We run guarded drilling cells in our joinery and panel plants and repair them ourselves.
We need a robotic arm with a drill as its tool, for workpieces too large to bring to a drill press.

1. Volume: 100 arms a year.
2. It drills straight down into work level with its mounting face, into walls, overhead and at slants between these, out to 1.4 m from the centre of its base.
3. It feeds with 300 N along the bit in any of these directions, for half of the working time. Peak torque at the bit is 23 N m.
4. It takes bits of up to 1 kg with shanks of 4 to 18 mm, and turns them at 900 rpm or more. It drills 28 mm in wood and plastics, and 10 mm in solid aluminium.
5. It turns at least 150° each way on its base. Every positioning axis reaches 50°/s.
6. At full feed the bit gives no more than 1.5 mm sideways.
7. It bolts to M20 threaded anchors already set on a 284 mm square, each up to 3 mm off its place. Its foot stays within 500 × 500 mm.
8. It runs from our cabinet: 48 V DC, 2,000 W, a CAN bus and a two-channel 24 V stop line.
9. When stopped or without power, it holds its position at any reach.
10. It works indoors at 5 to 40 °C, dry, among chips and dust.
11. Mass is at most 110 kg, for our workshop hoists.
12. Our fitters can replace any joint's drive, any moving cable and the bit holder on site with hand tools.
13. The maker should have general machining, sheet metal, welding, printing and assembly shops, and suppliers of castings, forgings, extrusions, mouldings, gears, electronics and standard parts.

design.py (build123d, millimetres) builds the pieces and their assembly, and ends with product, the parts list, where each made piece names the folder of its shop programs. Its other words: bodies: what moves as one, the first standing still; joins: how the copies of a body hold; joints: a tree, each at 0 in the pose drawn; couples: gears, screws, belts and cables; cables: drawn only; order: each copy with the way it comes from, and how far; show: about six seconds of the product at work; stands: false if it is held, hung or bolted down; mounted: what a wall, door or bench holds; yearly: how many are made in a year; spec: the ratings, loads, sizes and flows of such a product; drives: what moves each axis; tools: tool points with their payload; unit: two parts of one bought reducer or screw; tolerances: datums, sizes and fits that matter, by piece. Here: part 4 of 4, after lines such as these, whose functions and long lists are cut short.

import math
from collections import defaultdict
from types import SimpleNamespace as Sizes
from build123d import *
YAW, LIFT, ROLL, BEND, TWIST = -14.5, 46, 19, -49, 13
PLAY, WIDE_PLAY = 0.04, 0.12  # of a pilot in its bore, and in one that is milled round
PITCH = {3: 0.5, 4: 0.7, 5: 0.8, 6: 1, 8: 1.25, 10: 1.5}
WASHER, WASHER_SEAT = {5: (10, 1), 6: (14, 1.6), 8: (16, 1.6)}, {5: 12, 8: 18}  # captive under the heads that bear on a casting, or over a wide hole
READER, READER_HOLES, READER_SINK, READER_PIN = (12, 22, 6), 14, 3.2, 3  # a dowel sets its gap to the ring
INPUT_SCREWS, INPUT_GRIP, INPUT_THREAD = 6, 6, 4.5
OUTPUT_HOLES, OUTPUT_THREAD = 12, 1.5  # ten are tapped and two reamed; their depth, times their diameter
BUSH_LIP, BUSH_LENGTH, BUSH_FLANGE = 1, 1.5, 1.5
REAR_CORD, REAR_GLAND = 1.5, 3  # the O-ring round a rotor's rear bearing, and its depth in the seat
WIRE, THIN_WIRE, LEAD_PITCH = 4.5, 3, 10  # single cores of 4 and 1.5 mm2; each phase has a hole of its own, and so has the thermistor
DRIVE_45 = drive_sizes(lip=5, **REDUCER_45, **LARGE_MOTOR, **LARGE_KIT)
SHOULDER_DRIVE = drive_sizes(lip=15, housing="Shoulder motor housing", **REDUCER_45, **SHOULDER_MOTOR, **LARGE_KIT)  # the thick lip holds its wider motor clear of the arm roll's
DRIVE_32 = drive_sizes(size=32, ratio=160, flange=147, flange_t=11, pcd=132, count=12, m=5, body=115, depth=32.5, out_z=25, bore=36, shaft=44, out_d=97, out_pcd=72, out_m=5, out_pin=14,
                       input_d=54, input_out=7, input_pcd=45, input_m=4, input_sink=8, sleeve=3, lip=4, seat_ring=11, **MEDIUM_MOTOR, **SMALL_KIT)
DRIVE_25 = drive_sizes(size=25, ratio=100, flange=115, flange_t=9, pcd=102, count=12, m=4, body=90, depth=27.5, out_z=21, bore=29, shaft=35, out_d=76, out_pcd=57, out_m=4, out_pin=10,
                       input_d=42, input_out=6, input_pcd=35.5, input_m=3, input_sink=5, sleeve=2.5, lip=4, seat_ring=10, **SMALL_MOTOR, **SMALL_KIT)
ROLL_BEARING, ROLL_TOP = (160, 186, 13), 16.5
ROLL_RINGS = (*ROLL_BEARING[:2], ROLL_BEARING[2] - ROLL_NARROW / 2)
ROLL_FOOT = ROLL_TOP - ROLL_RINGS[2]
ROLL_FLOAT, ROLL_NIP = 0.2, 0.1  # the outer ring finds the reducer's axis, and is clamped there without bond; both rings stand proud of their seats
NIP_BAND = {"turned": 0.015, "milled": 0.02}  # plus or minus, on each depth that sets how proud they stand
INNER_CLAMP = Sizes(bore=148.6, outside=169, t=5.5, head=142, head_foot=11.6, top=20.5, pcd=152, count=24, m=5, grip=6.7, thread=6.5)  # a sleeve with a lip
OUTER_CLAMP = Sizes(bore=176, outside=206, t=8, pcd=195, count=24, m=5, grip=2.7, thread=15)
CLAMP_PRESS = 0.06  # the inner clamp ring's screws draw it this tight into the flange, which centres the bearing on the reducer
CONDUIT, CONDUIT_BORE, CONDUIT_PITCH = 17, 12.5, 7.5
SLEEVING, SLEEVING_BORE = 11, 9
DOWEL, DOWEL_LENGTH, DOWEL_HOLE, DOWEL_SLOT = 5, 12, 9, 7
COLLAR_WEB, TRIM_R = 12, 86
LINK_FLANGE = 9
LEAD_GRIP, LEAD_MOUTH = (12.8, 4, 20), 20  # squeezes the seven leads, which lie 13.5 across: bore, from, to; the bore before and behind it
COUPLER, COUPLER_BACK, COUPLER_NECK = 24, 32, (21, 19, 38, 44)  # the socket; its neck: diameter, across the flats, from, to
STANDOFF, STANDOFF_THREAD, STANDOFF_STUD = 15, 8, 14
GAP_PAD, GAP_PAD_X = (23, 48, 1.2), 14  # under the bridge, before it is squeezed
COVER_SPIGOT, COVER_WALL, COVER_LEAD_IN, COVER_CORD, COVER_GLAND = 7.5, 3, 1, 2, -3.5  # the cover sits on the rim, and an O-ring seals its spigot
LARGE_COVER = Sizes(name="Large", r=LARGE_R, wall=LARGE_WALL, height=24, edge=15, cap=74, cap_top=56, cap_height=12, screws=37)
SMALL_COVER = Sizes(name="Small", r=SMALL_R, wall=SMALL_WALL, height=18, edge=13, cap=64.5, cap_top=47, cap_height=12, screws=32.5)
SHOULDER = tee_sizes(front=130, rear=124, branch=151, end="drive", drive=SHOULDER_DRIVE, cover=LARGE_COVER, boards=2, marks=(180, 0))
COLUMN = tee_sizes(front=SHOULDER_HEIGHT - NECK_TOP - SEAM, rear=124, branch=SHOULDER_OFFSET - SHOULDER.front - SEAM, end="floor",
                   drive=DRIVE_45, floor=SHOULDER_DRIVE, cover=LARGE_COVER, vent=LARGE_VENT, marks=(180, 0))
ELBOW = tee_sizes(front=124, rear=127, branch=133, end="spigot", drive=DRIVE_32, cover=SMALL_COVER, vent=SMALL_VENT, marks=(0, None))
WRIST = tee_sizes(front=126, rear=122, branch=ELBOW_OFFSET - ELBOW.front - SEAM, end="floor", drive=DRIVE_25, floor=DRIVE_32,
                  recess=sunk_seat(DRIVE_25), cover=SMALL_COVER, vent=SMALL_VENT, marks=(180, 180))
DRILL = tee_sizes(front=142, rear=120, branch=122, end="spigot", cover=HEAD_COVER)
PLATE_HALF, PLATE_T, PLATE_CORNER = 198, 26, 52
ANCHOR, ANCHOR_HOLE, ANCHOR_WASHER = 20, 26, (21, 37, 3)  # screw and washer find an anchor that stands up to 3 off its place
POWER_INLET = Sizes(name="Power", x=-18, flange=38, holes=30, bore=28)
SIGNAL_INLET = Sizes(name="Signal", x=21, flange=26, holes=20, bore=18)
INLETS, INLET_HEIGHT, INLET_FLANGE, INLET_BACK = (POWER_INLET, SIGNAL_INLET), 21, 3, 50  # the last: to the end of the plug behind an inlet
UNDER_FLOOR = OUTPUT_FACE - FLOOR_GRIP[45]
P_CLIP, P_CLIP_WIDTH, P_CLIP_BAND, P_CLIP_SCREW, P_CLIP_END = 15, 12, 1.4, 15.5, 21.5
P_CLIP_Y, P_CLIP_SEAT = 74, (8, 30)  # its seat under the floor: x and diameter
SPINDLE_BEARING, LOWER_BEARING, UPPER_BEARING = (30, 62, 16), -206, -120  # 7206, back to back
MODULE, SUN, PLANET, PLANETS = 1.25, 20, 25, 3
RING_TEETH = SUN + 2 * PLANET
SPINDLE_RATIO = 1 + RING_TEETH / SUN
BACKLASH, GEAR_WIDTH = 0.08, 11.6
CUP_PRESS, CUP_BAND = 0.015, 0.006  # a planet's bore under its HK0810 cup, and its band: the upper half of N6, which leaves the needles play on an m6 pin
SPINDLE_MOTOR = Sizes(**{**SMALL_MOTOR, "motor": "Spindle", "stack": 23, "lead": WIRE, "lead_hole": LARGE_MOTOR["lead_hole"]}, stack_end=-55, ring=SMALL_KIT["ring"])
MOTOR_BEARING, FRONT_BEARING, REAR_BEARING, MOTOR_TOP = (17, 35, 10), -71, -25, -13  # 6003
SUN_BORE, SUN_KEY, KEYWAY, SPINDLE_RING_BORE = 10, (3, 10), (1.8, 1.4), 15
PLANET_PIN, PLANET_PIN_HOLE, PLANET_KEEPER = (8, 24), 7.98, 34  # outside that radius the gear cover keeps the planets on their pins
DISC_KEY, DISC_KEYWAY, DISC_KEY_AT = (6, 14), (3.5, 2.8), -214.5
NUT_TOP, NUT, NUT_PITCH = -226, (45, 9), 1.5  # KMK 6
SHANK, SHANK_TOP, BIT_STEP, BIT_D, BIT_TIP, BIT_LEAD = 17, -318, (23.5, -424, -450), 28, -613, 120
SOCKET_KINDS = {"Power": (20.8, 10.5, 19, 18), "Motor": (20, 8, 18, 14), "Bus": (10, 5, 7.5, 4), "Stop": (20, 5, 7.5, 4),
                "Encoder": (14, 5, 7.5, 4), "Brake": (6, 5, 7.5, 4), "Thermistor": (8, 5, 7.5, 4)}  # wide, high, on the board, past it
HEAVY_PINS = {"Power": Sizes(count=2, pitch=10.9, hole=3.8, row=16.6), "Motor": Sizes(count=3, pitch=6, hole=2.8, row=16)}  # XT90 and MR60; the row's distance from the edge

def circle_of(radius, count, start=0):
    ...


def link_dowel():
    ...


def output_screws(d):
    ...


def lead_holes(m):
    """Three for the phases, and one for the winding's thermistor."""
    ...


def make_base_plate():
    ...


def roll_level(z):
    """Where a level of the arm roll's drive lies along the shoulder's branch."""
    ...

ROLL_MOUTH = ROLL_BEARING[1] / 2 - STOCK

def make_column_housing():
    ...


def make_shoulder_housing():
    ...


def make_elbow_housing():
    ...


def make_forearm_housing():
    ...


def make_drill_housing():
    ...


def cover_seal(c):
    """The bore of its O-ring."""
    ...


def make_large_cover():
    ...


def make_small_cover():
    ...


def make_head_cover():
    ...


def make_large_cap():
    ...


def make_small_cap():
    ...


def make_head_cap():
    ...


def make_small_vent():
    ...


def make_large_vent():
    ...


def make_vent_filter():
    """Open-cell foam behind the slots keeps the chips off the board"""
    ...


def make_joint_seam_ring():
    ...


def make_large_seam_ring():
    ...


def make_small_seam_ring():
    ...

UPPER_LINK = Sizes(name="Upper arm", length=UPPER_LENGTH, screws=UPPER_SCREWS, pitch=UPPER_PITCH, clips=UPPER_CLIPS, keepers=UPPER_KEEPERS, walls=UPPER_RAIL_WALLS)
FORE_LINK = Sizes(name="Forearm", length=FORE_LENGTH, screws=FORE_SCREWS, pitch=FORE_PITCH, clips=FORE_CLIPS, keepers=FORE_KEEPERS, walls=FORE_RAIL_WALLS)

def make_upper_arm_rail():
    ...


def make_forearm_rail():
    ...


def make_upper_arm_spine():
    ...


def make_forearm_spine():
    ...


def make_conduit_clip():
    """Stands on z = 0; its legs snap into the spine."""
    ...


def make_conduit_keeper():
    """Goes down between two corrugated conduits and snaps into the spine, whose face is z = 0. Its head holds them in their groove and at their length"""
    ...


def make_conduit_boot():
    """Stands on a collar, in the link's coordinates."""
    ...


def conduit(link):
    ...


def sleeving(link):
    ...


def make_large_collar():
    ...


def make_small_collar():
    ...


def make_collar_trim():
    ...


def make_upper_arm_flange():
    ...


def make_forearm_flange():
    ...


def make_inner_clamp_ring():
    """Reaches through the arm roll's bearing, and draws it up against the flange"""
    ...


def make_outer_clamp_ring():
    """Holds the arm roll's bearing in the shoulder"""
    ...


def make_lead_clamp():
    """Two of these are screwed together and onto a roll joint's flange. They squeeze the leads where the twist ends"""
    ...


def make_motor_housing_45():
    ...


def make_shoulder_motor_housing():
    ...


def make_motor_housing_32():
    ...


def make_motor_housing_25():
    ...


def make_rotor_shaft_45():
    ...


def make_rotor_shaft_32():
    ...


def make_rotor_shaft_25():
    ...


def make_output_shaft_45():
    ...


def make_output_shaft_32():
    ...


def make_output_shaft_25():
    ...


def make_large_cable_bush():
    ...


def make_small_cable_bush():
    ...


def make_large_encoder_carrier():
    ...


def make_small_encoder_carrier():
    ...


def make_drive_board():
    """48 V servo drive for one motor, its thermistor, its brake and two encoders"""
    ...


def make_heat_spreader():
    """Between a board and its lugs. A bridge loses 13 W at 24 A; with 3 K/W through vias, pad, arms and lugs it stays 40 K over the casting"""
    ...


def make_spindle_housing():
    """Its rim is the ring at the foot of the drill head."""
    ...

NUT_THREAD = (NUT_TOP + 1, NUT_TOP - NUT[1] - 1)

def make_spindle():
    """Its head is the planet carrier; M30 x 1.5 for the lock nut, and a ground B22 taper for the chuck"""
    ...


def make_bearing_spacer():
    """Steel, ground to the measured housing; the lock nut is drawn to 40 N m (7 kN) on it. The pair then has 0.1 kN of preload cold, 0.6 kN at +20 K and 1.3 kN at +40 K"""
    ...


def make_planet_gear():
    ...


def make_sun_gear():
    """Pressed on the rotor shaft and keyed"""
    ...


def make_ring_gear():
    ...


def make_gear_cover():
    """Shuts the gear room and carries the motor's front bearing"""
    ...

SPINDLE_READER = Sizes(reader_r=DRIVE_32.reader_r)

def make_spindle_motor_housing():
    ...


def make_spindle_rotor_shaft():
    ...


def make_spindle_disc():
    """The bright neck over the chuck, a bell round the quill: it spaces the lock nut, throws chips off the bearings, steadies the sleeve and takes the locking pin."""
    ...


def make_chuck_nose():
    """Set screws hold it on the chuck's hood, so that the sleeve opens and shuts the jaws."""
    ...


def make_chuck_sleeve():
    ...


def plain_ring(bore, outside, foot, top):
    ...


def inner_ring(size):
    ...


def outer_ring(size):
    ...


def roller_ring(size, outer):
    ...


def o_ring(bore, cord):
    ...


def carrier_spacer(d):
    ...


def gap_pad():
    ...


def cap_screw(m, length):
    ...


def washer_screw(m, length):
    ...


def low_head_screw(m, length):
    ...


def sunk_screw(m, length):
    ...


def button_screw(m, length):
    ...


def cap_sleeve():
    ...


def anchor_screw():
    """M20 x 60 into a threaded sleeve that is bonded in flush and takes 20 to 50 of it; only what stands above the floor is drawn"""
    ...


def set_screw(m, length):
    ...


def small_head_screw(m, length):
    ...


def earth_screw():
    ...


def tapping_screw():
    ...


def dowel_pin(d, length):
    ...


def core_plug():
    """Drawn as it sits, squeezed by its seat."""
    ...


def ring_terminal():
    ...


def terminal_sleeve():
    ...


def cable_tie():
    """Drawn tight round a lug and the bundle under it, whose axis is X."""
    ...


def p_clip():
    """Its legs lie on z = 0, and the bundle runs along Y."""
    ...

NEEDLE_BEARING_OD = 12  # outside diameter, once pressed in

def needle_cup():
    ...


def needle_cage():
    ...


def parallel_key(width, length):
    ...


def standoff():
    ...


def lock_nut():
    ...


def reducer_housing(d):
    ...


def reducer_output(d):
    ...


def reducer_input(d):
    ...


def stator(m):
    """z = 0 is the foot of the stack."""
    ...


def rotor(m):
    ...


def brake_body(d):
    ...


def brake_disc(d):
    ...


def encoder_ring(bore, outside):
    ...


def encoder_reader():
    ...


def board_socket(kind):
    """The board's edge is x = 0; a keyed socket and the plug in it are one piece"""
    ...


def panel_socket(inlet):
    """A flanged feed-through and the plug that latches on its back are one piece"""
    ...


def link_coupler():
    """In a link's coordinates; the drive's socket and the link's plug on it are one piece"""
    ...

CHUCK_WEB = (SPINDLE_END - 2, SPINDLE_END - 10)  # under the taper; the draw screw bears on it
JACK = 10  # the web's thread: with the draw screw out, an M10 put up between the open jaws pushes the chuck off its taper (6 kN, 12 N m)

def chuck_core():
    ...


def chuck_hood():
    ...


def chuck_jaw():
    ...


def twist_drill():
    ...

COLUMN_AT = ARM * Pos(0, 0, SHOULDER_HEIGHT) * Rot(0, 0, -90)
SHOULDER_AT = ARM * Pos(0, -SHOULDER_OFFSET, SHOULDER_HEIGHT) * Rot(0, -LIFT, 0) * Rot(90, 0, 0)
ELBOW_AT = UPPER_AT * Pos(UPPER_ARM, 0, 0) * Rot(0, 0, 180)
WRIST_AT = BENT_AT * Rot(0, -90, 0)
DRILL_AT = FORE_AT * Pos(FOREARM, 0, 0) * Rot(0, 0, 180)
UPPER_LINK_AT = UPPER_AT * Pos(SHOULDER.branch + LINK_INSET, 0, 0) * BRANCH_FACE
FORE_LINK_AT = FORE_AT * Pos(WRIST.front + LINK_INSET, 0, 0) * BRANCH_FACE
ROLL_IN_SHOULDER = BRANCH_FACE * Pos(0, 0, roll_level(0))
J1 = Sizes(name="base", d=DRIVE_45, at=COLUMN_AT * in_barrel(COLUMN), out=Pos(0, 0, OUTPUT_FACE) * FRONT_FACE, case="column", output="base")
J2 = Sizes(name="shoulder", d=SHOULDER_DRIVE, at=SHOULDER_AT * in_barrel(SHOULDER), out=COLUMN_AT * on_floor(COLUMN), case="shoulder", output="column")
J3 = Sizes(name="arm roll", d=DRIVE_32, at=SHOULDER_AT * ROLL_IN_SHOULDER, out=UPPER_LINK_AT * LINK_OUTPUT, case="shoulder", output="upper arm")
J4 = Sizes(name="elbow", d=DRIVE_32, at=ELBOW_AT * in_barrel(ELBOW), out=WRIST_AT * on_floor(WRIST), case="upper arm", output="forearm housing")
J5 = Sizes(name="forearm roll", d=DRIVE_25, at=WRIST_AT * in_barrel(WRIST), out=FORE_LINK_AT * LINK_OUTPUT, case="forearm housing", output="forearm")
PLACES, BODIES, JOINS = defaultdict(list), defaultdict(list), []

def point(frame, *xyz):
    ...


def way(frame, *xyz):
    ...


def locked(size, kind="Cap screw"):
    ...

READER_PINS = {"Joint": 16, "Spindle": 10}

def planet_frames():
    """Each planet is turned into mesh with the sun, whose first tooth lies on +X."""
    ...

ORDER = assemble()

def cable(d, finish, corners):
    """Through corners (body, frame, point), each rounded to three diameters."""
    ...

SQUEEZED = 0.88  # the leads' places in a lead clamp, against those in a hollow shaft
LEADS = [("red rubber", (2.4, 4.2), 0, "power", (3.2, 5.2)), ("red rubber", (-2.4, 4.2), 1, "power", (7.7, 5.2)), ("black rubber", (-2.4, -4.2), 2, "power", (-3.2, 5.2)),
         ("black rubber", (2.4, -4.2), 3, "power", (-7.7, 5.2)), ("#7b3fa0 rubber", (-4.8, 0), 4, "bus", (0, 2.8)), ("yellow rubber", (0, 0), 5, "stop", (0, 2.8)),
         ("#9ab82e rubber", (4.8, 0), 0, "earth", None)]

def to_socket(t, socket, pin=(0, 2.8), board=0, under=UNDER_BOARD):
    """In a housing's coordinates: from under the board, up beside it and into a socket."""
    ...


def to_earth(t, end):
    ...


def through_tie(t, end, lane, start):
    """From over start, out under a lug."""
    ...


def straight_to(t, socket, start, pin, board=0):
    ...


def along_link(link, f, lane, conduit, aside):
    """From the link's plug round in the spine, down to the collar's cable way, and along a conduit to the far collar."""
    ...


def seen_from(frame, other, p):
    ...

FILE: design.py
def through_leads(finish, lane, conduit, socket, pin):
    on = lambda body, f, points: [(body, f, p) for p in points]
    to_end = lambda t, end, board: to_socket(t, f"{socket} {end}", pin, board) if pin else to_earth(t, end)
    into = lambda t, start: through_tie(t, "in", lane, start) + to_end(t, "in", 0)
    out_of = lambda t, start: (through_tie(t, "out", lane, start) + to_end(t, "out", t.boards - 1))[::-1]
    rear = lambda j, f: seen_from(f, j.out, (*lane, j.d.carrier_end - BUSH_FLANGE - j.d.out_z))
    mouth = lambda j: (j.output, j.out, (*lane, 0))
    x, clip = (POWER_INLET if socket in ("power", "earth") else SIGNAL_INLET).x + lane[0], UNDER_FLOOR - P_CLIP_BAND - P_CLIP / 2
    foot = seen_from(Location(), J1.out, (*lane, 0))
    runs = [[*on("base", Location(), [*[(x, PLATE_HALF - INLET_BACK - y, INLET_HEIGHT + lane[1]) for y in (0, 10)],
                                      *[(lane[0], P_CLIP_Y + y, clip + lane[1]) for y in (25, -10)], (*foot[:2], 11)]), mouth(J1),
             *on("column", COLUMN_AT, [rear(J1, COLUMN_AT), *into(COLUMN, rear(J1, COLUMN_AT))])]]
    turn = seen_from(COLUMN_AT, J2.out, (*lane, 60))
    x, y, z = rear(J2, SHOULDER_AT)
    aside = [(x, y, z), (x, y, z + 8), (x - 10, y, z + 35)]  # they lean away from the arm roll's
    runs.append([*on("column", COLUMN_AT, [*out_of(COLUMN, turn), turn]), mouth(J2), *on("shoulder", SHOULDER_AT, [*aside, *into(SHOULDER, aside[-1])])])
    if pin:  # from the shoulder's first board to its second
        runs.append(on("shoulder", SHOULDER_AT, to_end(SHOULDER, "out", 0)[::-1] + to_end(SHOULDER, "in", 1)))
    turn = (7, *rear(J3, SHOULDER_AT)[1:])
    for start, link, f, j, t, tee_at in ((on("shoulder", SHOULDER_AT, [*out_of(SHOULDER, turn), turn, rear(J3, SHOULDER_AT)]), UPPER_LINK, UPPER_LINK_AT, J3, ELBOW, ELBOW_AT),
                                         (on("forearm housing", WRIST_AT, [*out_of(WRIST, rear(J5, WRIST_AT)), rear(J5, WRIST_AT)]), FORE_LINK, FORE_LINK_AT, J5, DRILL, DRILL_AT)):
        path = along_link(link, f, lane, conduit, -1 if pin else WIRE - 1)
        turn = (35, *seen_from(tee_at, *path[-1])[1:])
        clamped = [(*lane, -COLLAR_WEB), *[(SQUEEZED * lane[0], SQUEEZED * lane[1], z) for z in LEAD_GRIP[1:]], (*lane, COUPLER_BACK)]
        runs += [[*start, *on(j.output, f, clamped)], [*[(j.output, *p) for p in path], *on(j.output, tee_at, [turn, *into(t, turn)])]]
    turn = seen_from(WRIST_AT, J4.out, (*lane, 70))
    runs.append([*on("upper arm", ELBOW_AT, [*out_of(ELBOW, rear(J4, ELBOW_AT)), rear(J4, ELBOW_AT)]), mouth(J4), *on("forearm housing", WRIST_AT, [turn, *into(WRIST, turn)])])
    return [cable(WIRE, finish, run) for run in runs]


def winding_leads(m, z):
    """Three phases and the thermistor: socket, pin, size, finish and start."""
    ends = [("motor", ((k - 1) * HEAVY_PINS["Motor"].pitch, SOCKET_KINDS["Motor"][1] / 2), m.lead, "orange rubber") for k in range(3)] + [("thermistor", (0, 2.8), 3, "white rubber")]
    return [(*end, [(*hole, z)]) for end, hole in zip(ends, lead_holes(m))]


def drive_leads(j, t, f, board=0):
    """The motor's leads, the brake and both encoders, each to its socket."""
    d, leads, low = j.d, [], (0, 2.8)
    reader = lambda y, z: [(-d.reader_r - READER[0] / 2 - run, y, z) for run in (0, 14)]
    for socket, pin, size, finish, start in (*winding_leads(d, d.stack_end - d.coil), ("brake", low, 3, "black rubber", [(0, -d.brake_pcd / 2, d.brake_end)]),
                                             ("motor encoder", low, 3, "green rubber", reader(4, d.ring_top - READER[2] / 2)),
                                             ("joint encoder", low, 3, "green rubber", reader(-4, d.carrier_top + READER[2] / 2))):
        points = [seen_from(f, j.at, p) for p in start]
        if board and len(points) == 1:  # the roll drive lies across the barrel
            points.append((22, *points[0][1:]))
        leads.append(cable(size, finish, [(j.case, f, p) for p in points + straight_to(t, socket, points[-1], pin, board)]))
    return leads


def spindle_leads():
    m, reader = SPINDLE_MOTOR, (-SPINDLE_READER.reader_r - READER[0] / 3, 0, MOTOR_TOP + READER[2])
    return [cable(size, finish, [("forearm", DRILL_AT, p) for p in [start, *straight_to(DRILL, socket, start, pin)]])
            for socket, pin, size, finish, (start,) in (*winding_leads(m, m.stack_end + m.stack + m.coil), ("motor encoder", (0, 2.8), 3, "green rubber", [reader]))]


def copies(piece, shape):
    return [place * shape for place in PLACES[piece]]


if __name__ == "__main__":
    assembly = Compound(children=[
        *copies("Base plate", make_base_plate()),  # Base plate
        *copies("Column housing", make_column_housing()),  # Column housing
        *copies("Shoulder housing", make_shoulder_housing()),  # Shoulder housing
        *copies("Elbow housing", make_elbow_housing()),  # Elbow housing
        *copies("Forearm housing", make_forearm_housing()),  # Forearm housing
        *copies("Drill housing", make_drill_housing()),  # Drill housing
        *copies("Rotor shaft 45", make_rotor_shaft_45()),  # Rotor shaft 45
        *copies("Motor housing 45", make_motor_housing_45()),  # Motor housing 45
        *copies("Shoulder motor housing", make_shoulder_motor_housing()),  # Shoulder motor housing
        *copies("Output shaft 45", make_output_shaft_45()),  # Output shaft 45
        *copies("Large encoder carrier", make_large_encoder_carrier()),  # Large encoder carrier
        *copies("Large cable bush", make_large_cable_bush()),  # Large cable bush
        *copies("Joint seam ring", make_joint_seam_ring()),  # Joint seam ring
        *copies("Rotor shaft 32", make_rotor_shaft_32()),  # Rotor shaft 32
        *copies("Motor housing 32", make_motor_housing_32()),  # Motor housing 32
        *copies("Output shaft 32", make_output_shaft_32()),  # Output shaft 32
        *copies("Small encoder carrier", make_small_encoder_carrier()),  # Small encoder carrier
        *copies("Small cable bush", make_small_cable_bush()),  # Small cable bush
        *copies("Upper arm flange", make_upper_arm_flange()),  # Upper arm flange
        *copies("Inner clamp ring", make_inner_clamp_ring()),  # Inner clamp ring
        *copies("Outer clamp ring", make_outer_clamp_ring()),  # Outer clamp ring
        *copies("Large seam ring", make_large_seam_ring()),  # Large seam ring
        *copies("Upper arm spine", make_upper_arm_spine()),  # Upper arm spine
        *copies("Upper arm rail", make_upper_arm_rail()),  # Upper arm rail
        *copies("Large collar", make_large_collar()),  # Large collar
        *copies("Small collar", make_small_collar()),  # Small collar

        *copies("Conduit clip", make_conduit_clip()),  # Conduit clip
        *copies("Conduit keeper", make_conduit_keeper()),  # Conduit keeper
        *copies("Lead clamp", make_lead_clamp()),  # Lead clamp
        *copies("Conduit boot", make_conduit_boot()),  # Conduit boot
        *copies("Collar trim", make_collar_trim()),  # Collar trim
        *copies("Small seam ring", make_small_seam_ring()),  # Small seam ring
        *copies("Rotor shaft 25", make_rotor_shaft_25()),  # Rotor shaft 25
        *copies("Motor housing 25", make_motor_housing_25()),  # Motor housing 25
        *copies("Output shaft 25", make_output_shaft_25()),  # Output shaft 25
        *copies("Forearm flange", make_forearm_flange()),  # Forearm flange
        *copies("Forearm spine", make_forearm_spine()),  # Forearm spine
        *copies("Forearm rail", make_forearm_rail()),  # Forearm rail
        *copies("Spindle housing", make_spindle_housing()),  # Spindle housing
        *copies("Spindle", make_spindle()),  # Spindle
        *copies("Bearing spacer", make_bearing_spacer()),  # Bearing spacer
        *copies("Spindle disc", make_spindle_disc()),  # Spindle disc
        *copies("Ring gear", make_ring_gear()),  # Ring gear
        *copies("Planet gear", make_planet_gear()),  # Planet gear
        *copies("Spindle rotor shaft", make_spindle_rotor_shaft()),  # Spindle rotor shaft
        *copies("Spindle motor housing", make_spindle_motor_housing()),  # Spindle motor housing
        *copies("Gear cover", make_gear_cover()),  # Gear cover
        *copies("Sun gear", make_sun_gear()),  # Sun gear
        *copies("Chuck nose", make_chuck_nose()),  # Chuck nose
        *copies("Chuck sleeve", make_chuck_sleeve()),  # Chuck sleeve
        *copies("Drive board", make_drive_board()),  # Drive board
        *copies("Heat spreader", make_heat_spreader()),  # Heat spreader
        *copies("Large cover", make_large_cover()),  # Large cover
        *copies("Large cap", make_large_cap()),  # Large cap
        *copies("Large vent", make_large_vent()),  # Large vent
        *copies("Vent filter", make_vent_filter()),  # Vent filter
        *copies("Small cover", make_small_cover()),  # Small cover
        *copies("Small cap", make_small_cap()),  # Small cap
        *copies("Small vent", make_small_vent()),  # Small vent
        *copies("Head cover", make_head_cover()),  # Head cover
        *copies("Head cap", make_head_cap()),  # Head cap
        *copies("Power inlet", panel_socket(POWER_INLET)),  # Power inlet
        *copies("Signal inlet", panel_socket(SIGNAL_INLET)),  # Signal inlet
        *copies("Reducer 45 housing", reducer_housing(DRIVE_45)),  # Reducer 45 housing
        *copies("Reducer 45 output", reducer_output(DRIVE_45)),  # Reducer 45 output
        *copies("Reducer 45 input shaft", reducer_input(DRIVE_45)),  # Reducer 45 input shaft
        *copies("Output dowel 45", dowel_pin(DRIVE_45.out_m, DRIVE_45.out_pin)),  # Output dowel 45
        *copies("Large motor rotor", rotor(DRIVE_45)),  # Large motor rotor
        *copies("Large motor stator", stator(DRIVE_45)),  # Large motor stator
        *copies("Shoulder motor rotor", rotor(SHOULDER_DRIVE)),  # Shoulder motor rotor
        *copies("Shoulder motor stator", stator(SHOULDER_DRIVE)),  # Shoulder motor stator
        *copies("Large rear bearing inner ring", inner_ring(DRIVE_45.bearing)),  # Large rear bearing inner ring
        *copies("Large rear bearing outer ring", outer_ring(DRIVE_45.bearing)),  # Large rear bearing outer ring
        *copies("Large rear bearing O-ring", o_ring(DRIVE_45.bearing[1], REAR_CORD)),  # Large rear bearing O-ring
        *copies("Large brake body", brake_body(DRIVE_45)),  # Large brake body
        *copies("Large brake disc", brake_disc(DRIVE_45)),  # Large brake disc
        *copies("Large motor encoder ring", encoder_ring(DRIVE_45.seat, DRIVE_45.ring)),  # Large motor encoder ring
        *copies("Large joint encoder ring", encoder_ring(DRIVE_45.ring_seat, DRIVE_45.ring)),  # Large joint encoder ring
        *copies("Large motor encoder reader", encoder_reader()),  # Large motor encoder reader
        *copies("Large joint encoder reader", encoder_reader()),  # Large joint encoder reader
        *copies("Large output shaft bearing inner ring", inner_ring(DRIVE_45.tube_bearing)),  # Large output shaft bearing inner ring
        *copies("Large output shaft bearing outer ring", outer_ring(DRIVE_45.tube_bearing)),  # Large output shaft bearing outer ring
        *copies("Large carrier spacer", carrier_spacer(DRIVE_45)),  # Large carrier spacer
        *copies("P-clip", p_clip()),  # P-clip
        *copies("Anchor washer", plain_ring(*ANCHOR_WASHER[:2], 0, ANCHOR_WASHER[2])),  # Anchor washer
        *copies("Anchor screw", anchor_screw()),  # Anchor screw
        *copies("Reducer 32 housing", reducer_housing(DRIVE_32)),  # Reducer 32 housing
        *copies("Reducer 32 output", reducer_output(DRIVE_32)),  # Reducer 32 output
        *copies("Reducer 32 input shaft", reducer_input(DRIVE_32)),  # Reducer 32 input shaft
        *copies("Output dowel 32", dowel_pin(DRIVE_32.out_m, DRIVE_32.out_pin)),  # Output dowel 32
        *copies("Medium motor rotor", rotor(DRIVE_32)),  # Medium motor rotor
        *copies("Medium motor stator", stator(DRIVE_32)),  # Medium motor stator
        *copies("Small rear bearing inner ring", inner_ring(DRIVE_32.bearing)),  # Small rear bearing inner ring
        *copies("Small rear bearing outer ring", outer_ring(DRIVE_32.bearing)),  # Small rear bearing outer ring
        *copies("Small rear bearing O-ring", o_ring(DRIVE_32.bearing[1], REAR_CORD)),  # Small rear bearing O-ring
        *copies("Small brake body", brake_body(DRIVE_32)),  # Small brake body
        *copies("Small brake disc", brake_disc(DRIVE_32)),  # Small brake disc
        *copies("Small motor encoder ring", encoder_ring(DRIVE_32.seat, DRIVE_32.ring)),  # Small motor encoder ring
        *copies("Small joint encoder ring", encoder_ring(DRIVE_32.ring_seat, DRIVE_32.ring)),  # Small joint encoder ring
        *copies("Small motor encoder reader", encoder_reader()),  # Small motor encoder reader
        *copies("Small joint encoder reader", encoder_reader()),  # Small joint encoder reader
        *copies("Small output shaft bearing inner ring", inner_ring(DRIVE_32.tube_bearing)),  # Small output shaft bearing inner ring
        *copies("Small output shaft bearing outer ring", outer_ring(DRIVE_32.tube_bearing)),  # Small output shaft bearing outer ring
        *copies("Small carrier spacer", carrier_spacer(DRIVE_32)),  # Small carrier spacer
        *copies("Dowel pin", dowel_pin(DOWEL, DOWEL_LENGTH)),  # Dowel pin
        *copies("Joint reader pin", dowel_pin(READER_PIN, READER_PINS["Joint"])),  # Joint reader pin
        *copies("Spindle reader pin", dowel_pin(READER_PIN, READER_PINS["Spindle"])),  # Spindle reader pin
        *copies("Roll bearing inner ring", roller_ring(ROLL_RINGS, outer=False)),  # Roll bearing inner ring
        *copies("Roll bearing outer ring", roller_ring(ROLL_RINGS, outer=True)),  # Roll bearing outer ring
        *copies("Link coupler", link_coupler()),  # Link coupler
        *copies("Upper arm conduit", conduit(UPPER_LINK)),  # Upper arm conduit
        *copies("Upper arm signal conduit", sleeving(UPPER_LINK)),  # Upper arm signal conduit
        *copies("Reducer 25 housing", reducer_housing(DRIVE_25)),  # Reducer 25 housing
        *copies("Reducer 25 output", reducer_output(DRIVE_25)),  # Reducer 25 output
        *copies("Reducer 25 input shaft", reducer_input(DRIVE_25)),  # Reducer 25 input shaft
        *copies("Output dowel 25", dowel_pin(DRIVE_25.out_m, DRIVE_25.out_pin)),  # Output dowel 25
        *copies("Small motor rotor", rotor(DRIVE_25)),  # Small motor rotor
        *copies("Small motor stator", stator(DRIVE_25)),  # Small motor stator
        *copies("Forearm conduit", conduit(FORE_LINK)),  # Forearm conduit
        *copies("Forearm signal conduit", sleeving(FORE_LINK)),  # Forearm signal conduit
        *copies("Spindle bearing inner ring", inner_ring(SPINDLE_BEARING)),  # Spindle bearing inner ring
        *copies("Spindle bearing outer ring", outer_ring(SPINDLE_BEARING)),  # Spindle bearing outer ring
        *copies("Core plug", core_plug()),  # Core plug
        *copies("Planet pin", dowel_pin(*PLANET_PIN)),  # Planet pin
        *copies("Disc key", parallel_key(*DISC_KEY)),  # Disc key
        *copies("Lock nut", lock_nut()),  # Lock nut
        *copies("Needle bearing cup", needle_cup()),  # Needle bearing cup
        *copies("Needle bearing needles", needle_cage()),  # Needle bearing needles
        *copies("Spindle motor rotor", rotor(SPINDLE_MOTOR)),  # Spindle motor rotor
        *copies("Motor bearing inner ring", inner_ring(MOTOR_BEARING)),  # Motor bearing inner ring
        *copies("Motor bearing outer ring", outer_ring(MOTOR_BEARING)),  # Motor bearing outer ring
        *copies("Sun key", parallel_key(*SUN_KEY)),  # Sun key
        *copies("Spindle motor stator", stator(SPINDLE_MOTOR)),  # Spindle motor stator
        *copies("Spindle encoder ring", encoder_ring(SPINDLE_RING_BORE, SPINDLE_MOTOR.ring)),  # Spindle encoder ring
        *copies("Spindle encoder reader", encoder_reader()),  # Spindle encoder reader
        *copies("Chuck jaw", chuck_jaw()),  # Chuck jaw
        *copies("Chuck core", chuck_core()),  # Chuck core
        *copies("Chuck hood", chuck_hood()),  # Chuck hood
        *copies("Twist drill", twist_drill()),  # Twist drill
        *copies("Cable tie", cable_tie()),  # Cable tie
        *copies("Earth terminal ring", ring_terminal()),  # Earth terminal ring
        *copies("Earth terminal sleeve", terminal_sleeve()),  # Earth terminal sleeve
        *copies("Power socket", board_socket("Power")),  # Power socket
        *copies("Bus socket", board_socket("Bus")),  # Bus socket
        *copies("Stop socket", board_socket("Stop")),  # Stop socket
        *copies("Motor socket", board_socket("Motor")),  # Motor socket
        *copies("Brake socket", board_socket("Brake")),  # Brake socket
        *copies("Encoder socket", board_socket("Encoder")),  # Encoder socket
        *copies("Thermistor socket", board_socket("Thermistor")),  # Thermistor socket
        *copies("Standoff", standoff()),  # Standoff
        *copies("Gap pad", gap_pad()),  # Gap pad
        *copies("Large cover O-ring", o_ring(cover_seal(LARGE_COVER), COVER_CORD)),  # Large cover O-ring
        *copies("Small cover O-ring", o_ring(cover_seal(SMALL_COVER), COVER_CORD)),  # Small cover O-ring
        *copies("Cap sleeve", cap_sleeve()),  # Cap sleeve
        *copies("Cap screw M4x10, thread lock", cap_screw(4, 10)),  # Cap screw M4x10, thread lock
        *copies("Cap screw M4x25, thread lock", cap_screw(4, 25)),  # Cap screw M4x25, thread lock
        *copies("Cap screw M4x40, thread lock", cap_screw(4, 40)),  # Cap screw M4x40, thread lock
        *copies("Cap screw M3x14, thread lock", cap_screw(3, 14)),  # Cap screw M3x14, thread lock
        *copies("Cap screw M6x35, thread lock", cap_screw(6, 35)),  # Cap screw M6x35, thread lock
        *copies("Cap screw M6x45, thread lock", cap_screw(6, 45)),  # Cap screw M6x45, thread lock
        *copies("Washer screw M8x20, thread lock", washer_screw(8, 20)),  # Washer screw M8x20, thread lock
        *copies("Button screw M5x10, thread lock", button_screw(5, 10)),  # Button screw M5x10, thread lock
        *copies("Cap screw M3x18, thread lock", cap_screw(3, 18)),  # Cap screw M3x18, thread lock
        *copies("Cap screw M3x35, thread lock", cap_screw(3, 35)),  # Cap screw M3x35, thread lock
        *copies("Cap screw M5x25, thread lock", cap_screw(5, 25)),  # Cap screw M5x25, thread lock
        *copies("Cap screw M5x10, thread lock", cap_screw(5, 10)),  # Cap screw M5x10, thread lock
        *copies("Button screw M8x50, thread lock", button_screw(8, 50)),  # Button screw M8x50, thread lock
        *copies("Low head screw M8x25, thread lock", low_head_screw(8, 25)),  # Low head screw M8x25, thread lock
        *copies("Cap screw M6x14, thread lock", cap_screw(6, 14)),  # Cap screw M6x14, thread lock
        *copies("Cap screw M6x20, thread lock", cap_screw(6, 20)),  # Cap screw M6x20, thread lock
        *copies("Washer screw M5x16, thread lock", washer_screw(5, 16)),  # Washer screw M5x16, thread lock
        *copies("Small head screw M3x10, thread lock", small_head_screw(3, 10)),  # Small head screw M3x10, thread lock
        *copies("Cap screw M4x20, thread lock", cap_screw(4, 20)),  # Cap screw M4x20, thread lock
        *copies("Cap screw M3x12, thread lock", cap_screw(3, 12)),  # Cap screw M3x12, thread lock
        *copies("Clamp screw M5x12, thread lock", cap_screw(5, 12)),  # Clamp screw M5x12, thread lock
        *copies("Clamp screw M5x16, thread lock", cap_screw(5, 16)),  # Clamp screw M5x16, thread lock
        *copies("Cap screw M4x12, thread lock", cap_screw(4, 12)),  # Cap screw M4x12, thread lock
        *copies("Washer screw M6x20, thread lock", washer_screw(6, 20)),  # Washer screw M6x20, thread lock
        *copies("Cap screw M5x40, thread lock", cap_screw(5, 40)),  # Cap screw M5x40, thread lock
        *copies("Set screw M6x8, thread lock", set_screw(6, 8)),  # Set screw M6x8, thread lock
        *copies("Tapping screw 4.2x16", tapping_screw()),  # Tapping screw 4.2x16
        *copies("Cap screw M6x25, thread lock", cap_screw(6, 25)),  # Cap screw M6x25, thread lock
        *copies("Earth screw", earth_screw()),  # Earth screw
        *copies("Countersunk screw M4x10, thread lock", sunk_screw(4, 10)),  # Countersunk screw M4x10, thread lock
        *copies("Button screw M8x16, thread lock", button_screw(8, 16)),  # Button screw M8x16, thread lock
    ])

BLUE, BLACK = "#1a92e2 paint", "#262628 plastic"


def made(material, finish, *names, **more):
    return {name: {"folder": name.lower().replace(" ", "_"), "material": material, "finish": finish, **more} for name in names}


def bought(name, material, finish, grams, **more):
    return {"bought": name, "material": material, "finish": finish, "grams": grams, **more}


def thread(d, points, start, end, male=False, pitch=None):
    return [{"male": male, "d": d, "pitch": pitch or PITCH[d], "from": [x, y, start], "to": [x, y, end]} for x, y in points]


def hard_pin(d, length):
    return bought(f"hardened dowel pin {d} m6 x {length}, steel, ISO 8734", "hardened steel, 60 HRC", "ground steel", round(math.pi * d * d / 4 * length * 7.85e-3, 2))


def reducer(d, torque, mean, grams):
    name = f"strain wave reducer, light high-torque hollow unit {d.size}, {d.ratio} to 1, {torque} N m at 2000 rpm, {mean} as a cycle's mean, bore {d.bore}, with crossed roller bearing, pilot recess and dowel holes"
    return {f"Reducer {d.size} housing": bought(name, "alloy steel", "grey steel", grams[0]),
            f"Reducer {d.size} output": bought(name, "bearing steel", "bright steel", grams[1], threads=thread(d.out_m, output_screws(d), d.out_z, d.out_z - OUTPUT_THREAD * d.out_m)),
            f"Output dowel {d.size}": hard_pin(d.out_m, d.out_pin),
            f"Reducer {d.size} input shaft": bought(name, "alloy steel", "bright steel", grams[2], threads=thread(d.input_m, circle_of(d.input_pcd / 2, INPUT_SCREWS), d.input_end, d.input_end + INPUT_THREAD))}


def pair(kind, parts, name, materials, finishes, grams):
    return {f"{kind} {part}": bought(name, *rest) for part, *rest in zip(parts, materials, finishes, grams)}


def motor(m, rating, grams):
    return pair(m.motor + " motor", ("stator", "rotor"), f"frameless torque motor {m.stator} x {m.stack}, bore {m.rotor_bore}, {rating}, 48 V, with a 10k NTC thermistor in the winding",
                ("laminated silicon steel and potted copper", "steel ring with neodymium magnets"), ("copper", "nickel"), grams)


def bearing(kind, name, grams):
    return pair(kind, ("inner ring", "outer ring"), name, ("bearing steel",) * 2, ("bright steel",) * 2, grams)


def encoder(kind, bore, outside):
    return pair(kind + " encoder", ("ring", "reader"), f"magnetic encoder ring and reader {outside}, bore {bore}, absolute 18 bit, 5 V", ("stainless steel", "potted plastic"), ("dark grey steel", "black plastic"), (outside * 0.8, 4))


def joint_kit(d, bearings, brake_torque, brake_grams):
    """bearings: number and grams, for the rotor and for the output shaft."""
    kit, sizes = d.kit, {" rear bearing": d.bearing, " output shaft bearing": d.tube_bearing}
    return {**{name: entry for (kind, size), (number, grams) in zip(sizes.items(), bearings)
               for name, entry in bearing(kit + kind, "ball bearing {}-2RS, {} x {} x {}".format(number, *size), grams).items()},
            kit + " rear bearing O-ring": {"bought": f"ORING {d.bearing[1]}x{REAR_CORD}"},
            kit + " carrier spacer": bought(f"aluminium round spacer M{d.brake_m} x {d.brake_end - d.carrier_top:g}, plain, outside {2 * d.brake_m}", "aluminium", "aluminium", round(0.08 * d.brake_m ** 2, 1)),
            **pair(kit + " brake", ("body", "disc"), f"slim spring-applied brake {brake_torque} N m, 24 V, bore {d.seat} with two flats, {d.brake} x {d.brake_length}", ("steel", "steel with friction lining"), ("blackened steel", "steel"), brake_grams),
            **encoder(kit + " motor", d.seat, d.ring), **encoder(kit + " joint", d.ring_seat, d.ring)}


STANDARD = {"Cap screw": "ISO4762", "Button screw": "ISO7380", "Countersunk screw": "ISO10642", "Set screw": "ISO4026", "Tapping screw": "TAPPING"}
CHUCK = "keyless drill chuck 3 to 20 mm, clamps with three jaws, B22 taper mount with M10 jacking thread"
AXIS = [(0, 0)]
pieces = {
    **made("aluminium A356", BLUE, "Base plate", "Column housing", "Shoulder housing", "Elbow housing", "Forearm housing", "Drill housing"),
    **made("aluminium 6061-T6", BLUE, "Large cover", "Small cover", "Head cover", "Large collar", "Small collar", "Spindle housing"),
    **made("aluminium 5052-H32", BLUE, "Collar trim"),
    **made("PA12", BLUE, "Large vent", "Small vent", "Chuck sleeve"),
    **made("PA12", BLACK, "Large cap", "Small cap", "Head cap", "Conduit clip", "Conduit keeper", "Conduit boot", "Lead clamp", "Large cable bush", "Small cable bush"),
    **made("foam", "dark blue foam", "Vent filter"),
    **made("felt", "black felt", "Joint seam ring", "Large seam ring", "Small seam ring"),
    **made("aluminium 6063-T6", "aluminium", "Upper arm rail", "Forearm rail", "Upper arm spine", "Forearm spine"),
    **made("aluminium 7075-T6", "aluminium", "Upper arm flange", "Forearm flange"),
    **made("aluminium 6061-T6", "aluminium", "Motor housing 45", "Shoulder motor housing", "Motor housing 32", "Motor housing 25", "Output shaft 45", "Output shaft 32", "Output shaft 25",
           "Gear cover", "Spindle motor housing", "Spindle disc", "Chuck nose"),
    **made("stainless steel 303", "stainless steel", "Rotor shaft 45", "Rotor shaft 32", "Rotor shaft 25", "Bearing spacer"),
    **made("aluminium 5052-H32", "aluminium", "Large encoder carrier", "Small encoder carrier", "Heat spreader"),
    **made("steel C45", "blackened steel", "Inner clamp ring", "Outer clamp ring"),
    **made("alloy steel 42CrMo4", "steel", "Spindle", "Ring gear"),
    **made("case-hardening steel 16MnCr5", "steel", "Sun gear", "Planet gear"),
    **made("steel C45", "steel", "Spindle rotor shaft"),
    **made("FR4", "green", "Drive board"),
    **reducer(DRIVE_45, 523, 819, (5300, 1900, 800)), **reducer(DRIVE_32, 178, 281, (2450, 800, 350)), **reducer(DRIVE_25, 87, 140, (1050, 380, 170)),
    **motor(DRIVE_45, "6 N m, 17 N m peak, 1600 rpm", (1150, 480)), **motor(SHOULDER_DRIVE, "8.9 N m, 25 N m peak, 1300 rpm, 1600 rpm with field weakening, rotor on a light hub", (1370, 840)),
    **motor(DRIVE_32, "2.9 N m, 8 N m peak, 1900 rpm", (590, 200)), **motor(DRIVE_25, "1.4 N m, 3.9 N m peak, 2400 rpm", (290, 115)),
    **joint_kit(DRIVE_45, ((6808, (13, 20)), (6705, (3, 4))), 5, (590, 70)),
    **joint_kit(DRIVE_32, ((6806, (10, 16)), (6704, (2.5, 3.5))), 1.5, (210, 35)),
    **bearing("Roll bearing", "sealed slim crossed roller bearing {} x {} x {}, 23 kN, static 45 kN, preloaded: radial clearance -0.01 to 0".format(*ROLL_BEARING), (300, 420)),
    **motor(SPINDLE_MOTOR, "2.4 N m, 6.7 N m peak, 750 W at 3000 rpm, 4500 rpm with field weakening", (440, 180)), **encoder("Spindle", SPINDLE_RING_BORE, SPINDLE_MOTOR.ring),
    **bearing("Spindle bearing", "angular contact ball bearing 7206-B-2RS, 30 x 62 x 16, ground for pairing with light preload", (70, 130)),
    "Motor bearing inner ring": {"bought": "BEARING 6003"}, "Motor bearing outer ring": {"bought": "BEARING 6003"},
    **pair("Needle bearing", ("cup", "needles"), "drawn cup needle bearing HK0810, 8 x 12 x 10", ("case-hardened sheet steel", "bearing steel 100Cr6 needles in a steel cage"), ("bright steel",) * 2, (1.65, 1.35)),
    "Planet pin": hard_pin(*PLANET_PIN), **{kind + " reader pin": hard_pin(READER_PIN, length) for kind, length in READER_PINS.items()},
    "Core plug": bought("cup core plug DIN 443, 20, 0.2 oversize", "steel", "zinc steel", 4),
    "Disc key": bought("parallel key DIN6885 A 6 x 6 x 14, steel C45", "steel C45", "bright steel", 3.59),
    "Sun key": bought("parallel key DIN6885 A 3 x 3 x 10, steel C45", "steel C45", "bright steel", 0.66),
    "Lock nut": bought("bearing lock nut KMK 6, M30 x 1.5, with locking insert and set screw", "steel", "steel", 55, threads=thread(30, AXIS, 0, -NUT[1], pitch=NUT_PITCH)),
    "Chuck core": bought(CHUCK, "hardened steel", "steel", 850, threads=thread(JACK, AXIS, *CHUCK_WEB[::-1])),
    "Chuck hood": bought(CHUCK, "hardened steel", "steel", 850), "Chuck jaw": bought(CHUCK, "hardened steel", "bright steel", 110),
    "Twist drill": bought("twist drill 28 mm with reduced 17 mm shank, HSS", "high-speed steel", "bright steel", 710),
    **{f"{link.name} conduit": bought(f"corrugated conduit PA12, {CONDUIT} x {CONDUIT_BORE}, cut to length", "PA12", "black plastic", round(link.length * 0.04)) for link in (UPPER_LINK, FORE_LINK)},
    **{f"{link.name} signal conduit": bought(f"smooth conduit PA12, {SLEEVING} x {SLEEVING_BORE}, cut to length", "PA12", "black plastic", round(link.length * 0.032)) for link in (UPPER_LINK, FORE_LINK)},
    "Power socket": bought("XT90PW board socket with keyed plug, 2 poles of 45 A, 90 A peak", "PA66", "yellow plastic", 17),
    "Motor socket": bought("MR60PW board socket with keyed plug, 3 poles of 30 A, 60 A peak", "PA66", "yellow plastic", 11),
    "Link coupler": bought("round hybrid cable socket with keyed bayonet plug, 5 pins of 30 A and 12 of 2 A, removable crimp contacts", "PA66 with gold-plated contacts", "black plastic", 90),
    "Gap pad": bought("soft thermal gap pad {} x {} x {}, 6 W/mK, insulating, adhesive on one side".format(*GAP_PAD), "silicone", "grey silicone", 4),
    **{c.name + " cover O-ring": {"bought": f"ORING {cover_seal(c)}x{COVER_CORD}"} for c in (LARGE_COVER, SMALL_COVER)},
    **{kind + " socket": bought(f"JST PH {pins}-pin socket with keyed plug", "PA66", "white plastic", 1) for kind, pins in (("Bus", 4), ("Stop", 9), ("Encoder", 6), ("Brake", 2), ("Thermistor", 3))},
    **{inlet.name + " inlet": bought(f"round {inlet.name.lower()} feed-through panel socket, {pins}, square flange {inlet.flange}, with keyed latching plug behind it, removable crimp contacts",
                                     "nickel-plated brass and PA66", "nickel", grams) for inlet, pins, grams in ((POWER_INLET, "5 pins of 45 A", 130), (SIGNAL_INLET, "12 pins of 2 A", 45))},
    "Standoff": bought("male-female hexagon standoff M4 x 15 + 14, 7 across flats, brass", "brass", "brass", 5.9, threads=thread(4, AXIS, -1.5 * PITCH[4], -STANDOFF_STUD, True) + thread(4, AXIS, STANDOFF, STANDOFF - STANDOFF_THREAD)),
    **pair("Earth terminal", ("ring", "sleeve"), "crimp ring terminal M4, yellow, 4-6 mm2", ("copper, tinned", "pvc"), ("tin", "yellow plastic"), (1.48, 0.19)),
    "Earth screw": bought("earthing screw M4 x 10 with captive toothed washer", "steel", "zinc steel", 1.8, threads=thread(4, AXIS, 0, -9.5, True)),
    "Cable tie": bought("nylon tie wrap, 4.8 wide, 220 N, drawn round a lug and the leads", "pa66", "natural white nylon", 1.45),
    "P-clip": bought("nylon P-clip 15 mm, 12 wide, M5, black", "pa6", "black plastic", 1.57),
    locked("M3x10", "Small head screw"): bought("socket screw M3 x 10 with small head 4.5, class 10.9", "alloy steel", "blackened steel", 0.7, threads=thread(3, AXIS, 0, -10, True)),
    locked("M8x25", "Low head screw"): bought("low head socket screw DIN 7984 M8 x 25, class 10.9", "alloy steel", "blackened steel", 13, threads=thread(8, AXIS, 0, -25, True)),
    **{locked(f"M{m}x{length}", "Washer screw"): bought(f"socket cap screw M{m} x {length} with captive hardened washer, class 12.9", "alloy steel", "blackened steel", grams,
                                                        threads=thread(m, AXIS, 0, WASHER[m][1] - length, True)) for m, length, grams in ((8, 20, 15), (6, 20, 8), (5, 16, 4.5))},
    **{locked(f"M5x{length}", "Clamp screw"): bought(f"socket cap screw ISO 4762 M5 x {length}, class 12.9", "alloy steel", "blackened steel", grams, threads=thread(5, AXIS, 0, -length, True))
       for length, grams in ((12, 3), (16, 3.5))},
    "Dowel pin": {"bought": f"ISO2338 {DOWEL}x{DOWEL_LENGTH}"},
    "Anchor washer": {"bought": "ISO7089 M20", "finish": "stainless steel"},
    "Anchor screw": bought("button head socket screw M20, class 10.9, with its bonded, internally threaded floor anchor", "steel", "chrome", 110),
    "Cap sleeve": bought("flanged compression limiter sleeve for M8, 8.4 x 12 x 7", "steel", "zinc steel", 3),
    **{name: {"bought": f"{STANDARD[kind]} {size}", **({"finish": "chrome"} if kind == "Button screw" else {})}
       for name in PLACES for kind, _, size in [name.split(",")[0].rpartition(" ")] if kind in STANDARD},
}
pieces["Spindle"]["threads"] = thread(30, AXIS, *NUT_THREAD, True, NUT_PITCH)


def nip_depth(frame, cut, seat, face, *registers):
    """From the face on which a ring of the roll bearing seats, to the one at which its clamp closes; the points are in the drive's coordinates."""
    return {"datums": [point(frame, *p) for p in (seat, *registers)], "features": [{"at": point(frame, *face), "place": NIP_BAND[cut]}]}


ON_LIP = INNER_CLAMP.outside / 2 - 2
tolerances = {
    "Shoulder housing": nip_depth(ROLL_IN_SHOULDER, "milled", (ROLL_MOUTH, 0, ROLL_FOOT), (OUTER_CLAMP.pcd / 2, 0, ROLL_TOP - ROLL_NIP), (DRIVE_32.pilot / 2, 0, -DRIVE_32.seat_ring),
                                  (SHOULDER.front - SHOULDER_DRIVE.seat_ring / 2, SHOULDER_DRIVE.pilot / 2, -roll_level(0))),
    "Inner clamp ring": nip_depth(Location(), "turned", (ON_LIP, 0, ROLL_FOOT), (INNER_CLAMP.pcd / 2, 0, INNER_CLAMP.top), ((ROLL_BEARING[0] - PLAY) / 2, 0, ROLL_TOP)),
    "Upper arm flange": nip_depth(Pos(0, 0, -DRIVE_32.out_z), "turned", (ON_LIP, 0, ROLL_TOP), (INNER_CLAMP.pcd / 2, 0, INNER_CLAMP.top + ROLL_NIP),
                                  ((ROLL_BEARING[0] - PLAY - CLAMP_PRESS) / 2, 0, ROLL_TOP + 1), (*link_dowel(), DRIVE_32.out_z + LINK_FLANGE / 2)),
    "Planet gear": {"datums": [[0, 0, GEAR_WIDTH / 2], [NEEDLE_BEARING_OD, 0, 0]], "features": [{"at": [0, 0, GEAR_WIDTH / 2], "size": [0, CUP_BAND]}]},
}


def hinge(name, on, moves, frame, axis=(0, 0, 1), **more):
    return {"name": name, "type": "hinge", "on": on, "moves": moves, "at": point(frame, 0, 0, 0), "axis": way(frame, *axis), **more}


# Joint, rated and peak torque, speed. A drive is rated no higher than its motor gives without end through the reducer at 60% (576, 854, 278, 278 and 84 N m),
# and no higher than the reducer allows as the mean of a cycle. The peaks are the reducers'.
# At full stretch weight and payload take 555 N m at the shoulder, and its brake holds the arm when it stands; speeding up in 0.5 s adds 450, and comes out of the peak.
RATINGS = ((J1, 523, 1147, 60), (J2, 819, 1147, 60), (J3, 278, 484, 70), (J4, 278, 484, 70), (J5, 84, 204, 120))
# Duty: 300 N of feed, for half of the time, in any direction. That drives the 28 mm bit through wood and plastics at 0.2 mm a turn (4.9 N m at the spindle);
# in aluminium it drills 12 mm, and opens that to 28 at 0.1 mm a turn (6.4 N m, 275 N); in steel 6 mm.
# The worst holes, in N m while it feeds, between, and as the root mean square that heats the motor: base 525, 0, 370; shoulder, overhead at full stretch,
# 1045, 535, 830; arm roll, in a wall, 345, 140, 260; elbow, overhead, 315, 110, 235. A reducer wears by the turn, and feeds at 3 rpm: the shoulder's mean
# is then 620, which it bears for 30000 hours of motion at 400 rpm.
# Each board reads its motor's winding: at 110 C the controller waits between holes with the brakes shut, and at 120 C the board stops the drive.
# Mastering: the notches meet across all five seams with the arm upright, at 0, 90, 0, 0 and 90 degrees.
SHOW = [(-6.9, 55, 52, -66.7, 26.9, 0, 0.8), (0.2, 53.4, 64.9, -72.5, 32.7, 2, 0.5), (4.1, 51.1, 72.6, -76.5, 36.8, 4, 0.5), (0.2, 53.4, 64.9, -72.5, 32.7, 5, 0.3), (-6.9, 55, 52, -66.7, 26.9, 6, 0.3),
        (25, 58, 0, -70, 90, 6, 1.3), (29.3, 59.1, 4.5, -71.1, 92.4, 8, 0.5), (33.8, 60, 9.1, -72.1, 94.6, 10, 0.5), (25, 58, 0, -70, 90, 11, 0.5), (YAW, LIFT, ROLL, BEND, TWIST, 11, 1.2)]
product = {
    "name": "Five-axis robot arm with drill head",
    "yearly": 100,
    "pieces": pieces,
    "bodies": dict(BODIES),
    "joins": JOINS,
    "tolerances": tolerances,
    # there are no hard stops: the controller keeps the ranges by the joint encoders, and keeps the bit off the links
    "joints": [
        hinge("base", "base", "column", COLUMN_AT, range=[-170 - YAW, 170 - YAW]),
        hinge("shoulder", "column", "shoulder", SHOULDER_AT, range=[10 - LIFT, 170 - LIFT]),
        hinge("arm roll", "shoulder", "upper arm", J3.at, (0, 0, -1), range=[-170 - ROLL, 170 - ROLL]),
        hinge("elbow", "upper arm", "forearm housing", ELBOW_AT, range=[-150 - BEND, 150 - BEND]),
        hinge("forearm roll", "forearm housing", "forearm", J5.at, range=[-170 - TWIST, 170 - TWIST]),
        hinge("spindle", "forearm", "spindle", DRILL_AT, (0, 0, -1)),
        *[hinge(j.name + " rotor", j.case, j.name + " rotor", j.at) for j, *_ in RATINGS],
        hinge("spindle rotor", "forearm", "spindle rotor", DRILL_AT, (0, 0, -1)),
        *[hinge(f"planet {k}", "spindle", f"planet {k}", f, (0, 0, -1)) for k, f in enumerate(planet_frames(), 1)],
    ],

    "couples": [
        *[{"follows": j.name + " rotor", "drive": j.name, "ratio": -j.d.ratio, "between": j.input_copy + j.output_copy, "unit": True} for j, *_ in RATINGS],
        *[{"follows": f"planet {k}", "drive": "spindle", "ratio": -RING_TEETH / PLANET, "between": [f"Planet gear-{k}", "Ring gear-1"]} for k in range(1, PLANETS + 1)],
        {"follows": "spindle rotor", "drive": "spindle", "ratio": SPINDLE_RATIO, "between": ["Sun gear-1", "Planet gear-1"]},
    ],
    # the spindle gives its rated torque for half of the time: its housing has no vent
    "drives": [*[{"joint": j.name, "by": j.stator + j.rotor, "rated": rated, "peak": peak, "speed": speed, "brake": True} for j, rated, peak, speed in RATINGS],
               {"joint": "spindle", "by": ["Spindle motor stator-1", "Spindle motor rotor-1"], "rated": 10.4, "peak": 23, "speed": 6000}],
    "tools": [{"on": "Twist drill-1", "at": point(DRILL_AT, 0, 0, BIT_TIP), "payload_kg": 1}],
    # Rails: 48 V from the cabinet's supply (2 kW = 42 A lasting, 3 kW = 63 A for seconds, behind a slow 50 A fuse there), on two pairs of 4 mm2 from the power inlet
    # through every board's in and out sockets and both link couplers. A resistor in the cabinet takes what the motors give back when they brake.
    # Each board fuses its own bridge and its brake, and makes 12 V (gate drivers), 5 V (encoders) and 3.3 V (controller, CAN); it chops the 48 V to 24 V for its brake.
    # Motor currents, rated and peak: J1 and J2 24 and 52 A, spindle 20 and 45 A, on three cores of 4 mm2; J3 and J4 14 and 26 A, J5 10 and 24 A, on three of 1.5 mm2:
    # each on the motor socket of the board in its housing. The thermistor in each winding: two cores to that board's thermistor socket.
    # Brakes: the brake socket of the same board. Motor and joint encoders: its two encoder sockets. The spindle has one encoder and no brake.
    # CAN bus and the two-channel stop line (24 V) run from the signal inlet through every board; the stop button and the guard switch are at the cabinet's
    # safety relay, which lets the drives brake the arm for 0.3 s and then opens both channels. Each channel switches one end of every brake coil, which
    # empties into the rail and closes the brake in 0.03 s; either also cuts the gate drivers, 0.1 s later, so the motors hold the arm until the brakes do.
    # Brake release without drive power: a 24 V battery box with a button for each joint plugs into the signal inlet; its five lines and their return lie in the stop lead.
    # Earth: 4 mm2 from the power inlet, whose flange earths the base plate, to a screw of its own in each housing.
    "cables": [*[c for lead in LEADS for c in through_leads(*lead)],
               *drive_leads(J1, COLUMN, COLUMN_AT), *drive_leads(J2, SHOULDER, SHOULDER_AT), *drive_leads(J3, SHOULDER, SHOULDER_AT, 1),
               *drive_leads(J4, ELBOW, ELBOW_AT), *drive_leads(J5, WRIST, WRIST_AT), *spindle_leads()],
    "order": ORDER,
    "show": [{"move": {**{j.name: round(angle - drawn, 1) for (j, *_), angle, drawn in zip(RATINGS, angles, (YAW, LIFT, ROLL, BEND, TWIST))}, "spindle": 360 * turns}, "seconds": seconds}
             for *angles, turns, seconds in SHOW],
    "stands": False,
    "mounted": ["Base plate-1", *[f"Anchor screw-{k}" for k in range(1, 5)]],
    "spec": {"grams": 92000, "size": [None, None, 1070], "volts": 48, "watts": 2000,
             "loads": [{"on": "Twist drill-1", "newtons": 300, "way": way(DRILL_AT, 0, 0, 1), "at": point(DRILL_AT, 0, 0, BIT_TIP)}, {"joint": "spindle", "newton_metres": 23}]},
}
